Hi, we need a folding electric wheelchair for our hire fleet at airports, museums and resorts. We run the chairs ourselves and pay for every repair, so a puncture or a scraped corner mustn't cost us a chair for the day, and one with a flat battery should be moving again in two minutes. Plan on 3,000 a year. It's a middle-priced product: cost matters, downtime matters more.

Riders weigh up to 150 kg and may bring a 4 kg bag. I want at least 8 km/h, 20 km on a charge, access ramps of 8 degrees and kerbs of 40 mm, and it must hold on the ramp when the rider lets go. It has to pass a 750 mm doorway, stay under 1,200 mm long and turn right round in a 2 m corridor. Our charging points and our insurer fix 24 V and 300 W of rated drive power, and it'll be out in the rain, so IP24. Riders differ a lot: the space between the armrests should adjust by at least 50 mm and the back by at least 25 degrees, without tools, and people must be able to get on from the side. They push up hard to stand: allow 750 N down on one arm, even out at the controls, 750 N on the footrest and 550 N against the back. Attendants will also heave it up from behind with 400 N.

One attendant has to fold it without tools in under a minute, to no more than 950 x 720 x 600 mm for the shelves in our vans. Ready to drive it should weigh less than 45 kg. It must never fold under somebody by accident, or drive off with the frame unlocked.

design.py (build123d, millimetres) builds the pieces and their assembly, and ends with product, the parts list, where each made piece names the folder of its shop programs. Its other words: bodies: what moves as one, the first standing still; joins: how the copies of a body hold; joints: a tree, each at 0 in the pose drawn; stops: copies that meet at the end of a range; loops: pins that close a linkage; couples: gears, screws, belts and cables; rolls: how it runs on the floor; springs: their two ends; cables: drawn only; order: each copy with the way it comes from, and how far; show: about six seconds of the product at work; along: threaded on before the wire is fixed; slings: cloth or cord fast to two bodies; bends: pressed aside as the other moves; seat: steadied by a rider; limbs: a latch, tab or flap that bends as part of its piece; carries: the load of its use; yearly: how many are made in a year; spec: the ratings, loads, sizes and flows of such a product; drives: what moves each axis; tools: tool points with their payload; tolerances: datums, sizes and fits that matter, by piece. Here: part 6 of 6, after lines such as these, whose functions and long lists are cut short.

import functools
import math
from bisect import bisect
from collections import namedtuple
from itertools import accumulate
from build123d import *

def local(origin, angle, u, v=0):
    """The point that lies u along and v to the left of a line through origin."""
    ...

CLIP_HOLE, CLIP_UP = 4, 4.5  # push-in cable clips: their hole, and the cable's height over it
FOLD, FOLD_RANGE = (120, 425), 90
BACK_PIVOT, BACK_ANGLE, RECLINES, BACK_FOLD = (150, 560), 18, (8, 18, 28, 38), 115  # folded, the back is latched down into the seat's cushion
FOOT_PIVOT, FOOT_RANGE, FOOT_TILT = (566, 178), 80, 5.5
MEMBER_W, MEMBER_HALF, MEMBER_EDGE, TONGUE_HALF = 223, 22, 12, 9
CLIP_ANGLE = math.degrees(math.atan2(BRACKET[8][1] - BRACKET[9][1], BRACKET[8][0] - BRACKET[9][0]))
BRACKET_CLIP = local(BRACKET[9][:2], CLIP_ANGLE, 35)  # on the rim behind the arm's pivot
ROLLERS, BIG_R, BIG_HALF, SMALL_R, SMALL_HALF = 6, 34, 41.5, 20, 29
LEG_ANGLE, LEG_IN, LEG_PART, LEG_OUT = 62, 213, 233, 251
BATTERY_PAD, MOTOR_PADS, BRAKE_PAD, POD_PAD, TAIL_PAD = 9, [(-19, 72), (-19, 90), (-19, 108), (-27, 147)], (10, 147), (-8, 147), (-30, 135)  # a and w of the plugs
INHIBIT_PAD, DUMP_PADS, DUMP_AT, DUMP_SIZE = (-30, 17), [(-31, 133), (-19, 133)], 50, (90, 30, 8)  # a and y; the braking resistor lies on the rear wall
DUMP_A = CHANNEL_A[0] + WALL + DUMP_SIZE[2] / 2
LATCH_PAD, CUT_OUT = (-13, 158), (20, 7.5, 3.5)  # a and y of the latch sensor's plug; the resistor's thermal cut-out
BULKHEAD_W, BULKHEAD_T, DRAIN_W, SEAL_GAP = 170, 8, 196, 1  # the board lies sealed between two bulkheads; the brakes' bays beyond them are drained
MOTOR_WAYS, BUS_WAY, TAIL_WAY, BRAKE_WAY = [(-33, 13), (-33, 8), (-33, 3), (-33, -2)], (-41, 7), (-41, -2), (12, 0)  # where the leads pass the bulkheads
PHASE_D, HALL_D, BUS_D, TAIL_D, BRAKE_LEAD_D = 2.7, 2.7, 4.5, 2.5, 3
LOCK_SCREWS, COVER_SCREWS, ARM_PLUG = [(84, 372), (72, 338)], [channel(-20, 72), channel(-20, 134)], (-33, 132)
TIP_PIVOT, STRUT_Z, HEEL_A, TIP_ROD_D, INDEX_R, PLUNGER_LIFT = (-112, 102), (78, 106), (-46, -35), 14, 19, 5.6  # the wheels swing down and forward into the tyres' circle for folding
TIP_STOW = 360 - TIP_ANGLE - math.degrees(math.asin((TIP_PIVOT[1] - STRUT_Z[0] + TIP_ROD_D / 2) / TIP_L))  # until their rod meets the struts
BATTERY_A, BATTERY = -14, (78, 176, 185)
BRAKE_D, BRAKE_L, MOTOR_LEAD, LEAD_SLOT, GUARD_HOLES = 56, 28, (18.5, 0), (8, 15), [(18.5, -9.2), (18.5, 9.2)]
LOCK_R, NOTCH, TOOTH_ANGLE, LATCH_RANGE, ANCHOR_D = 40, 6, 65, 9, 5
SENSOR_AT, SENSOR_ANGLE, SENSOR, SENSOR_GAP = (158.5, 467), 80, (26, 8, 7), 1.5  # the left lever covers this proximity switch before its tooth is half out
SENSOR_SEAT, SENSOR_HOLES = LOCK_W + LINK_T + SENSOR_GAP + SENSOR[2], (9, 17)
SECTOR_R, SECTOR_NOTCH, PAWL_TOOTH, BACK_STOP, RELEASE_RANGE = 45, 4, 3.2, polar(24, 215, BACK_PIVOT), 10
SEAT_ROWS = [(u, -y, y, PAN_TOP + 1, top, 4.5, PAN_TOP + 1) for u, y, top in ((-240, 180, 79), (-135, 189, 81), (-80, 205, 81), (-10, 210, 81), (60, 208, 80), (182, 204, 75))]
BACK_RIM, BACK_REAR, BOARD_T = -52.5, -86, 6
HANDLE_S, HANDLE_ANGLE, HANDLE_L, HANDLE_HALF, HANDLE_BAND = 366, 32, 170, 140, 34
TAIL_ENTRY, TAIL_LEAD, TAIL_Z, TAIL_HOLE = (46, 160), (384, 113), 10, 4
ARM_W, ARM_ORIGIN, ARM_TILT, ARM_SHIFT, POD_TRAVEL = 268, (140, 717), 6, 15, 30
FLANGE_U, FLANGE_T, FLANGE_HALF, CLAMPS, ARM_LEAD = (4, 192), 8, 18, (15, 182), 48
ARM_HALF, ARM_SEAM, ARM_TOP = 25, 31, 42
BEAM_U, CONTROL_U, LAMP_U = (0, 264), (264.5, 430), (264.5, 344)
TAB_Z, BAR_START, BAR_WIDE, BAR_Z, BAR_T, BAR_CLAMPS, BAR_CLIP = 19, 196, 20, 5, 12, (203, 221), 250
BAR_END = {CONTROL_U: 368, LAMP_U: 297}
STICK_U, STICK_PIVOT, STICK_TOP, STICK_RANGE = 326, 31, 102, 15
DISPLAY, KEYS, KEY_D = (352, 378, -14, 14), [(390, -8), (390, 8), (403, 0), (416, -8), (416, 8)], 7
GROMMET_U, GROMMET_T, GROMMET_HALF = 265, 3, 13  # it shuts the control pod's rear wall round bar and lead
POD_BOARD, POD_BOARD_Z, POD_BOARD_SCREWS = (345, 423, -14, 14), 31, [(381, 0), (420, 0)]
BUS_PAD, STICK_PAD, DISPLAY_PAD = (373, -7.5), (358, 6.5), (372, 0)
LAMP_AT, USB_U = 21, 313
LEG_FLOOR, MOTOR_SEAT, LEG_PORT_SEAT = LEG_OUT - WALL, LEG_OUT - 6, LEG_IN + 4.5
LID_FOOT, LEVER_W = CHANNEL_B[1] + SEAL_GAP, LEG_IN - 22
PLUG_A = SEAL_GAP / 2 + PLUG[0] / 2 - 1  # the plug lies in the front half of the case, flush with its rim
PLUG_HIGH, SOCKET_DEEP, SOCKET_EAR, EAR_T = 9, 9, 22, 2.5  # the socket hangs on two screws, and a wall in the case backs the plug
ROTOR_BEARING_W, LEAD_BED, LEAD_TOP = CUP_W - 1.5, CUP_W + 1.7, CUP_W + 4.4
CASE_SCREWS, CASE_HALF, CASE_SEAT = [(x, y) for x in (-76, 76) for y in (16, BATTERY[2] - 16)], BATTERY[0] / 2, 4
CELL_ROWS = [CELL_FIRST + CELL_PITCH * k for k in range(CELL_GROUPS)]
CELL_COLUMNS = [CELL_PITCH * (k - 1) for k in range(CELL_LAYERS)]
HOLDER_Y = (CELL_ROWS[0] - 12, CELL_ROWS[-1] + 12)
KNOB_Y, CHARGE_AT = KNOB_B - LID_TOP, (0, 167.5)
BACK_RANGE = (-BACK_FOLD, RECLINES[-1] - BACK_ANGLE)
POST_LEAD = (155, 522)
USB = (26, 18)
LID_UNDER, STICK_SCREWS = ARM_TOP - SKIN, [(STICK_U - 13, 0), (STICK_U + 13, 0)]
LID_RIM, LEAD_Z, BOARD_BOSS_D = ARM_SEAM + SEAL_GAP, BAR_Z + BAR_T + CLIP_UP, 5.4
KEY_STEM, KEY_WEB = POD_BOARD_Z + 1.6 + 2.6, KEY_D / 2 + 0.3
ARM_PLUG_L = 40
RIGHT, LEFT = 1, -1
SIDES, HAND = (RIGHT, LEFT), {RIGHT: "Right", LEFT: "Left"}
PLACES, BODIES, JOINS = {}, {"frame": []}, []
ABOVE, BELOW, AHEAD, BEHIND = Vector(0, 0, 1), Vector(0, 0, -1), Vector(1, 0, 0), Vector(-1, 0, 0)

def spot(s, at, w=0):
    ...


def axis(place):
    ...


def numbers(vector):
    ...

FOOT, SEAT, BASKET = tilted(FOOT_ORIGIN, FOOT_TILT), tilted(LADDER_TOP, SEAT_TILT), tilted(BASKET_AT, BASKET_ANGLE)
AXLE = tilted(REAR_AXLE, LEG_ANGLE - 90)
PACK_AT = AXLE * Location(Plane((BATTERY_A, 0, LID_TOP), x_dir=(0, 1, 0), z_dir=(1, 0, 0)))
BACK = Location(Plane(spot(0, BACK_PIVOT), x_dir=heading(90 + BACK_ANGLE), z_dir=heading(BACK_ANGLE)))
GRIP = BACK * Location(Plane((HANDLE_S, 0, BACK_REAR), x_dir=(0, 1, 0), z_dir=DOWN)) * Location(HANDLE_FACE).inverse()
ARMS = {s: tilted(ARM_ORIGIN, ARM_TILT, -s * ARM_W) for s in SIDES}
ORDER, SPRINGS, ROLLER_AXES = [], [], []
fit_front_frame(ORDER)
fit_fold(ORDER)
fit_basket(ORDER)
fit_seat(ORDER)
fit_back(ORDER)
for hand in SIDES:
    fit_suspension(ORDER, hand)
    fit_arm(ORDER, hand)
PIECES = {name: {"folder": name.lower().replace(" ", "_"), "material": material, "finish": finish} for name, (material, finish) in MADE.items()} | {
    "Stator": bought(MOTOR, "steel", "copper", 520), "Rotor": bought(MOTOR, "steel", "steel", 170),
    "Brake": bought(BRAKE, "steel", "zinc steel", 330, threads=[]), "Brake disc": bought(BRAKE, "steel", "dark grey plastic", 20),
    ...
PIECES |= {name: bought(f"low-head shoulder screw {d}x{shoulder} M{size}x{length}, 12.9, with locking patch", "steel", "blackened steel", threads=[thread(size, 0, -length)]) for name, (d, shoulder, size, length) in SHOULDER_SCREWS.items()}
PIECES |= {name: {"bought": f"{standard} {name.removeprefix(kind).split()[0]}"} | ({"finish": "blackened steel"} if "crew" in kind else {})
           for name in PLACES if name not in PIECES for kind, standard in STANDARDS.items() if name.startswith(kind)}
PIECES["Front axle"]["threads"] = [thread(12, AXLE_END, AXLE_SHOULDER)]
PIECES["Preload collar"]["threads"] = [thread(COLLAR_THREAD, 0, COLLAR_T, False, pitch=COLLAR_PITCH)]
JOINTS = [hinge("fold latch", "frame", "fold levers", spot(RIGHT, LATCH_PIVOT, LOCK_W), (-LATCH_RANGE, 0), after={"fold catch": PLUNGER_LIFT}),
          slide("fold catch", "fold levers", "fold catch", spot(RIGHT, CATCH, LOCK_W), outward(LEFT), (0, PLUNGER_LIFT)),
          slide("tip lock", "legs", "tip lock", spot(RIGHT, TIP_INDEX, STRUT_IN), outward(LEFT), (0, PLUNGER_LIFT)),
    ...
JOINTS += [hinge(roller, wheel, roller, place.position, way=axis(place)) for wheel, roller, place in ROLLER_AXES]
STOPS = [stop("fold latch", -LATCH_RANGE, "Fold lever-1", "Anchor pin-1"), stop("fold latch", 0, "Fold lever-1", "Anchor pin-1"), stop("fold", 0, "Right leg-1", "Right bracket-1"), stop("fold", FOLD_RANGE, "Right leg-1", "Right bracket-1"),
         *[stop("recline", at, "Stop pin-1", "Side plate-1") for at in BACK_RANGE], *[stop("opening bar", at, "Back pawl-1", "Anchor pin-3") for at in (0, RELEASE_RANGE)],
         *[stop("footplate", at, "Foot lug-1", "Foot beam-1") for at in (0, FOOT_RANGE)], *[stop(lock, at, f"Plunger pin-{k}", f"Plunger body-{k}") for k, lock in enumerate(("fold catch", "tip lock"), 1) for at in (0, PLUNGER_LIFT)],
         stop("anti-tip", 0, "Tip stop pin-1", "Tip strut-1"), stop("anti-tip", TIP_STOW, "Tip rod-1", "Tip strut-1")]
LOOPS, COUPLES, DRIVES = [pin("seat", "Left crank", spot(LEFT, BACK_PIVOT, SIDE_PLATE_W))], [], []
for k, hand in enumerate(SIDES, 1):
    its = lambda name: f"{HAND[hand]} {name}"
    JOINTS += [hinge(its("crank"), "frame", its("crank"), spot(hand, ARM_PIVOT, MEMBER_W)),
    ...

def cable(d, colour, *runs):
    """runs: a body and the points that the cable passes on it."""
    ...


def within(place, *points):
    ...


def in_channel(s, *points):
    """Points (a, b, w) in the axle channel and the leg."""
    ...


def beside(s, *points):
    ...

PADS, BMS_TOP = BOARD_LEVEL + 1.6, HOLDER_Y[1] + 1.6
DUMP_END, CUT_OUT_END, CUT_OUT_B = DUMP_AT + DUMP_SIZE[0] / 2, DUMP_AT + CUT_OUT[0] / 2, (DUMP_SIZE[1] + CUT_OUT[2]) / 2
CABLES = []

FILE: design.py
for hand, colour in zip(SIDES, ("red", "black")):
    CABLES += [cable(3.5, colour, ("legs", within(PACK_AT, *((hand * x, y, z) for x, y, z in ((58, BMS_TOP, 10), (61, 166, 10), (68, 162, 10), (74, 148, 10), (75, 50, 10), (71, 27, 10), (66, 15, 10), (56, 8, 8), (17, 6, PLUG_A)))))),
               cable(3.5, colour, ("legs", in_channel(hand, (BATTERY_A + PLUG_A, LID_FOOT - SOCKET_DEEP, BATTERY_PAD), (0, 12, 22), (10, 12, 60), (-2, 10, 78), (-14, 8, 60), (BATTERY_A, 4, 22), (BATTERY_A, PADS, BATTERY_PAD)))),
               cable(2.4, "black", ("legs", within(PACK_AT, *((hand * x, y, z) for x, y, z in ((67.7, CELL_ROWS[0], -10), (71, 34, -10), (73, 60, -10), (73, 148, -10), (67, 163, -10), (61, 165, -10), (58, BMS_TOP, -10)))))),
               cable(2.4, "red", ("legs", within(PACK_AT, (0, CELL_ROWS[-1], hand * 10), (0, 153, hand * 10), (0, HOLDER_Y[1], hand * 10))))]
    CABLES.append(cable(1.5, colour, ("legs", within(PACK_AT, (hand * 1.5, CHARGE_AT[1], 11 - CASE_HALF), (hand * 2, CHARGE_AT[1], -23), (hand * 3, BMS_TOP + 5.4, -17)))))
    for k, z in enumerate(CELL_COLUMNS):  # a sense lead from each link between two groups of cells
        inner, outer = CELL_ROWS[2 * k + 1], CELL_ROWS[2 * k + 2]
        CABLES += [cable(1, "white", ("legs", within(PACK_AT, *((hand * x, y, z) for x, y in run)))) for run in (
            ((2.3, inner), (1, inner + 8), (1, HOLDER_Y[1])), ((67.7, outer), (69.5, outer + 5), (69.5, 157), (66, 164), (61, BMS_TOP)))]
    inner, outer = BULKHEAD_W - 2, BULKHEAD_W + BULKHEAD_T + 2
    for k, (d, shade) in enumerate(((PHASE_D, "yellow"), (PHASE_D, "green"), (PHASE_D, "blue"), (HALL_D, "black"))):
        da, (a, b), (pad_a, pad_w), lane = 2.8 * (1.5 - k), MOTOR_WAYS[k], MOTOR_PADS[k], MOTOR_LEAD[0]
        in_motor = [(da, 37, LEAD_TOP), (da, 32, LEAD_BED + d / 2), (da, 24.6, LEAD_BED + d / 2), (da, 18.9, LEAD_BED - 1), (da, 16.5, LEAD_BED - 6.7), (da, lane, LEG_OUT - 1), (da, lane, MOTOR_SEAT - 2)]
        to_board = [(a + 4, b - 2, pad_w + 22), (pad_a, -8, pad_w + 3)] if k < 3 else [(a + 1, b - 2, pad_w + 11), (pad_a - 1, -13, pad_w + 1)]
        CABLES.append(cable(d, shade, ("legs", in_channel(hand, *in_motor, (da - 7, lane - k, 233 + k), (-28, 15 - 2.4 * k, 224 + k), (a, b, 209), (a, b, outer), (a, b, inner), *to_board, (pad_a, PADS, pad_w)))))
    CABLES.append(cable(BRAKE_LEAD_D, "grey", ("legs", in_channel(hand, (*BRAKE_WAY, LEG_IN - BRAKE_L), (*BRAKE_WAY, outer), (*BRAKE_WAY, inner - 6), (BRAKE_PAD[0], -5, BRAKE_PAD[1] + 4), (BRAKE_PAD[0], PADS, BRAKE_PAD[1])))))
    plug_w, (plug_a, plug_b) = LEG_IN + CLIP_UP, ARM_PLUG
    CABLES.append(cable(BUS_D, "black", ("legs", in_channel(hand, (POD_PAD[0], PADS, POD_PAD[1]), (POD_PAD[0] - 4, -5, POD_PAD[1] - 3), (-22, 6, POD_PAD[1] - 2), (-37, BUS_WAY[1], 154), (*BUS_WAY, inner), (*BUS_WAY, outer), (*BUS_WAY, 200),
                                                    (-38, 11, 213), (-32, 25, plug_w), (plug_a, 60, plug_w), (plug_a, plug_b - ARM_PLUG_L / 2, plug_w)))))
    clip = [(*local(BRACKET_CLIP, CLIP_ANGLE, 0, CLIP_UP), MEMBER_W + w) for w in (-5, 4)]
    waves = [(ARM_LEAD + 5, 1, 19), (66, 7, 24), (86, 14, 24), (108, 0, 24), (130, -14, 24), (152, 0, 24), (174, 14, 24), (196, 0, 24), (217, -11, 23.5)]
    into_the_pod = [(GROMMET_U - 1, 0, LEAD_Z), (GROMMET_U + GROMMET_T + 1, 0, LEAD_Z), (279, -5, LEAD_Z), (287, -12.8, 18), (298, -14.3, 10.5), (315, -14.3, 9.5), (340, -14.3, 10.5), (353, -12.5, 20), (365, BUS_PAD[1], POD_BOARD_Z - 3), (*BUS_PAD, POD_BOARD_Z - 2.3)] if hand == RIGHT else [(280, 0, LEAD_Z), (USB_U - USB[0] / 2, 0, LEAD_Z)]
    CABLES.append(cable(BUS_D, "black", ("legs", in_channel(hand, (plug_a, plug_b + ARM_PLUG_L / 2, plug_w), (plug_a, 168, plug_w - 0.5), (plug_a - 4, 192, 207)) + beside(hand, (72, 372, 197), (100, 405, 195))),
                        ("frame", beside(hand, (*FOLD, 194), (129, 446, 192), (138, 471, 193), (143, 484, 203), *clip, (138, 483, 239), (121, 479, 246), (105, 488, 251))),
                        (f"{HAND[hand]} arm", beside(hand, (104, 504, 257), (118, 513, 263), (136, 515, ARM_W - 3.5), (*POST_LEAD, ARM_W - 3.5), (166, 545, 263), (164, 580, 263), (167, 630, 263), (184, 680, 263.5), (187, 700, 266.5)) + within(ARMS[hand], (ARM_LEAD, 0, -FLANGE_T), (ARM_LEAD, 0, 9))),
                        (f"{HAND[hand]} arm beam", within(ARMS[hand], *waves)), (f"{HAND[hand]} pod", within(ARMS[hand], (BAR_CLIP - 12, -2.5, LEAD_Z), (BAR_CLIP - 3, 0, LEAD_Z), (BAR_CLIP + 3, 0, LEAD_Z), *into_the_pod))))
    up_the_leg = in_channel(hand, (*TAIL_WAY, outer), (*TAIL_WAY, 203), (-37, 4, 216), (-28, 22, 219), (-26.5, 60, 217.5), (-26.5, 165, 217.5), (-31, 187, 205)) + beside(hand, (76, 370, 194), (101, 403, 191))
    over_the_fold = beside(hand, (*FOLD, 190), (126, 447, 189), (134, 472, 191), (139, 486, 202))  # tied to the bus cable as far as the clip
    if hand == LEFT:
        into_the_sensor = [spot(hand, local(SENSOR_AT, SENSOR_ANGLE, SENSOR[0] - SENSOR[1] / 2 + u), SENSOR_SEAT - SENSOR[2] / 2 - w) for u, w in ((7.2, 7.5), (5.1, 2.2), (0, 0))]
        CABLES.append(cable(TAIL_D, "grey", ("legs", in_channel(hand, (LATCH_PAD[0], PADS, LATCH_PAD[1]), (LATCH_PAD[0] - 1, -11, LATCH_PAD[1] - 1), (-24, -6, 153), (-36, -4, 153), (*TAIL_WAY, 161)) + up_the_leg),
                            ("frame", over_the_fold + beside(hand, (147, 494, 204), (158, 497, 204)) + into_the_sensor)))
    else:
        CABLES.append(cable(TAIL_D, "black", ("legs", in_channel(hand, (TAIL_PAD[0], PADS, TAIL_PAD[1]), (TAIL_PAD[0] - 3, -9, TAIL_PAD[1] + 3), (*TAIL_WAY, 152)) + up_the_leg),
                            ("frame", over_the_fold + beside(hand, (139, 489, 214), (130, 491, 222), (110, 499, 222), (93, 517, 220), (93, 543, 221))),
                            ("back", beside(hand, (118, 561, 222), (140, 566, 222), (*BACK_PIVOT, 222), (146, 549, 221), (130, 548, 217), (96, 553, 214)) +
                             within(BACK, (16, 204, -98), (24, 180, -101), (TAIL_ENTRY[0] - 6, TAIL_ENTRY[1] + 3, -98), (*TAIL_ENTRY, BACK_REAR), (TAIL_ENTRY[0] + 5, TAIL_ENTRY[1], -74), (70, TAIL_ENTRY[1], -69), (110, TAIL_ENTRY[1], -69), (200, TAIL_ENTRY[1], -69), (270, 155, -69), (340, 135, -69),
                                    (TAIL_LEAD[0] - 8, TAIL_LEAD[1] + 2, -72), (*TAIL_LEAD, BACK_REAR), (*TAIL_LEAD, BACK_REAR - 6)) +
                             within(GRIP, (45, 120, 14), (100, 108, 14), (140, 66, 14), (152, 22, 12), (HANDLE_L - 8, 0, TAIL_Z), (HANDLE_L, 0, TAIL_Z)))))
CABLES += [cable(2.4, "grey", ("Right pod", within(ARMS[RIGHT], (STICK_U + 16, STICK_PAD[1], 26), (STICK_U + 25, STICK_PAD[1], 28), (*STICK_PAD, POD_BOARD_Z - 2.3)))),
           cable(0.8, "grey", ("Right pod", within(ARMS[RIGHT], (DISPLAY[0] + 4, 0, LID_UNDER - 2.5), (DISPLAY[0] + 9, 0, POD_BOARD_Z + 3.4), (*DISPLAY_PAD, POD_BOARD_Z + 3)))),
           *[cable(1.4, colour, ("Left pod", within(ARMS[LEFT], (USB_U + 2, y, 24), (USB_U + 7, y, 28), (LAMP_U[1] - 14, y, 26)))) for colour, y in (("red", -2), ("black", 2))],
           *[cable(2.7, "white", ("legs", within(AXLE, *run))) for run in (
               ((*DUMP_PADS[0], PADS), (-32, 128, -6), (-36, 110, 13), (DUMP_A + 1.8, 90, CUT_OUT_B), (DUMP_A + 1.8, CUT_OUT_END, CUT_OUT_B)),
               ((DUMP_A - 1.8, CUT_OUT_END, CUT_OUT_B), (DUMP_A - 1.8, 90, CUT_OUT_B), (-44.5, 106, 15), (-44, 113, 6), (DUMP_A, 106, -3), (DUMP_A, DUMP_END, -5)),
               ((DUMP_A, DUMP_END, 5), (-39, 106, 5), (-21, 127, -8), (*DUMP_PADS[1], PADS)))],
           cable(1.5, "yellow", ("legs", within(PACK_AT, (0, CHARGE_AT[1] + 2, 11 - CASE_HALF), (3, 171, -22), (20, 173, -18), (55, 172, -4), (70, 162, 0), (77, 146, 0), (77, 50, 0), (72, 24, 0), (62, 9, 0), (40, 6, 2), (17, 6, PLUG_A - 3)))),
           cable(1.5, "yellow", ("legs", within(AXLE, (BATTERY_A + PLUG_A, 0, LID_FOOT - SOCKET_DEEP), (-14, 8, 12), (-26, 45, 12), (-30, 52, 0), (-30, 30, -5), (*INHIBIT_PAD, PADS))))]

RIDER_KG = 150
# Folding slackens the cloth basket, and the axle channel rises into it and crumples it
SQUASHED = [[cloth, name] for cloth in ("Basket side-1", "Basket side-2") for name in ("Axle channel-1", "Battery bay-1", "Basket strap-1")] + [["Basket rim-1", "Basket strap-1"]]
SQUASHED += [[cloth, name] for cloth in ("Basket mesh-1", "Basket rim-1") for name in ("Axle channel-1", "Battery bay-1", "Tip strut-1", "Tip strut-2")] + [["Basket rim-1", "Tip bracket-1"]]
SQUASHED += [[cloth, f"Tip {piece}-{k}"] for cloth in ("Basket mesh-1", "Basket belly-1") for piece in ("wheel", "arm") for k in (1, 2)]
LIMBS = [{"name": f"key {k}", "of": "Keypad-1", "box": [[u - KEY_WEB, y - KEY_WEB, KEY_STEM - 0.1], [u + KEY_WEB, y + KEY_WEB, ARM_TOP + 2]], "at": [u - KEY_WEB, y, LID_UNDER - 0.5], "axis": [0, 1, 0], "range": [0, 1.5]}
         for k, (u, y) in enumerate(KEYS, 1)]
both = lambda joint, value: {f"{HAND[s]} {joint}": value for s in SIDES}
SHOW = [{"move": move, "seconds": seconds} for move, seconds in (
    ({"joystick.tilt": 12}, 0.3), ({"roll": 700}, 1.6), ({"joystick.tilt": 0, **both("rocker", 7), **both("arm", 90)}, 0.7),
    ({**both("rocker", 0), "opening bar": RELEASE_RANGE, **both("arm width", ARM_SHIFT), **both("pod", POD_TRAVEL)}, 0.3), ({"recline": BACK_RANGE[1], "tip lock": PLUNGER_LIFT}, 0.5),
    ({"recline": BACK_RANGE[0], "footplate": FOOT_RANGE, "anti-tip": TIP_STOW, **both("arm", 0), **both("pod", 0), "fold catch": PLUNGER_LIFT}, 1.2),
    ({"opening bar": 0, "tip lock": 0, "fold latch": -LATCH_RANGE}, 0.2), ({"fold": FOLD_RANGE}, 1.4), ({"fold latch": 0}, 0.2), ({"fold catch": 0}, 0.1))]
product = {
    "name": "Folding power wheelchair with omni wheels",
    "yearly": 3000,
    "pieces": PIECES, "bodies": BODIES, "joins": JOINS, "joints": JOINTS, "stops": STOPS, "loops": LOOPS, "couples": COUPLES, "springs": SPRINGS, "drives": DRIVES, "cables": CABLES, "order": ORDER,
    "rolls": {"along": [1, 0, 0], "wheels": [*[[f"{HAND[s]} rear wheel", f"Tyre-{k}"] for k, s in enumerate(SIDES, 1)],
                                             *[[f"{HAND[s]} omni wheel", *[f"{size} roller-{ROLLERS * k + n + 1}" for size in ("Large", "Small") for n in range(ROLLERS)]] for k, s in enumerate(SIDES)]]},
    "tolerances": {"together": [["Planet carrier", "Stub spider"]]},
    "limbs": LIMBS,
    "slings": [["Basket belly-1", "frame", "legs"]],
    "bends": SQUASHED,
    "tools": [{"on": "Seat pan-1", "at": numbers((SEAT * Pos(-60, 0, SEAT_ROWS[2][4])).position), "payload_kg": RIDER_KG}],
    "carries": [{"on": ["Seat pan-1"], "newtons": round(RIDER_KG * 9.81)}],
    "seat": "Seat cover-1",
    "show": SHOW,
    "spec": {"size": [1052, 640, 956], "grams": 37500, "volts": 24, "watts": 300, "ip": 24,
             "loads": [{"on": on, "newtons": newtons, "way": numbers(way), "at": numbers(place.position)} for on, newtons, way, place in (
                 ("Arm beam-1", 750, BELOW, ARMS[RIGHT] * Pos(220, 0, ARM_SEAM)), ("Control pod bar-1", 750, BELOW, ARMS[RIGHT] * Pos(BAR_END[CONTROL_U] - 7, 0, BAR_Z + BAR_T)), ("Footplate-1", 750, BELOW, FOOT * Pos(100, 0)),
                 ("Handle-1", 400, ABOVE, GRIP * Pos(HANDLE_L - HANDLE_BAND / 2, 0, 25)), ("Back board-1", 550, -axis(BACK), BACK * Pos(280, 0, BACK_RIM)))]},
}
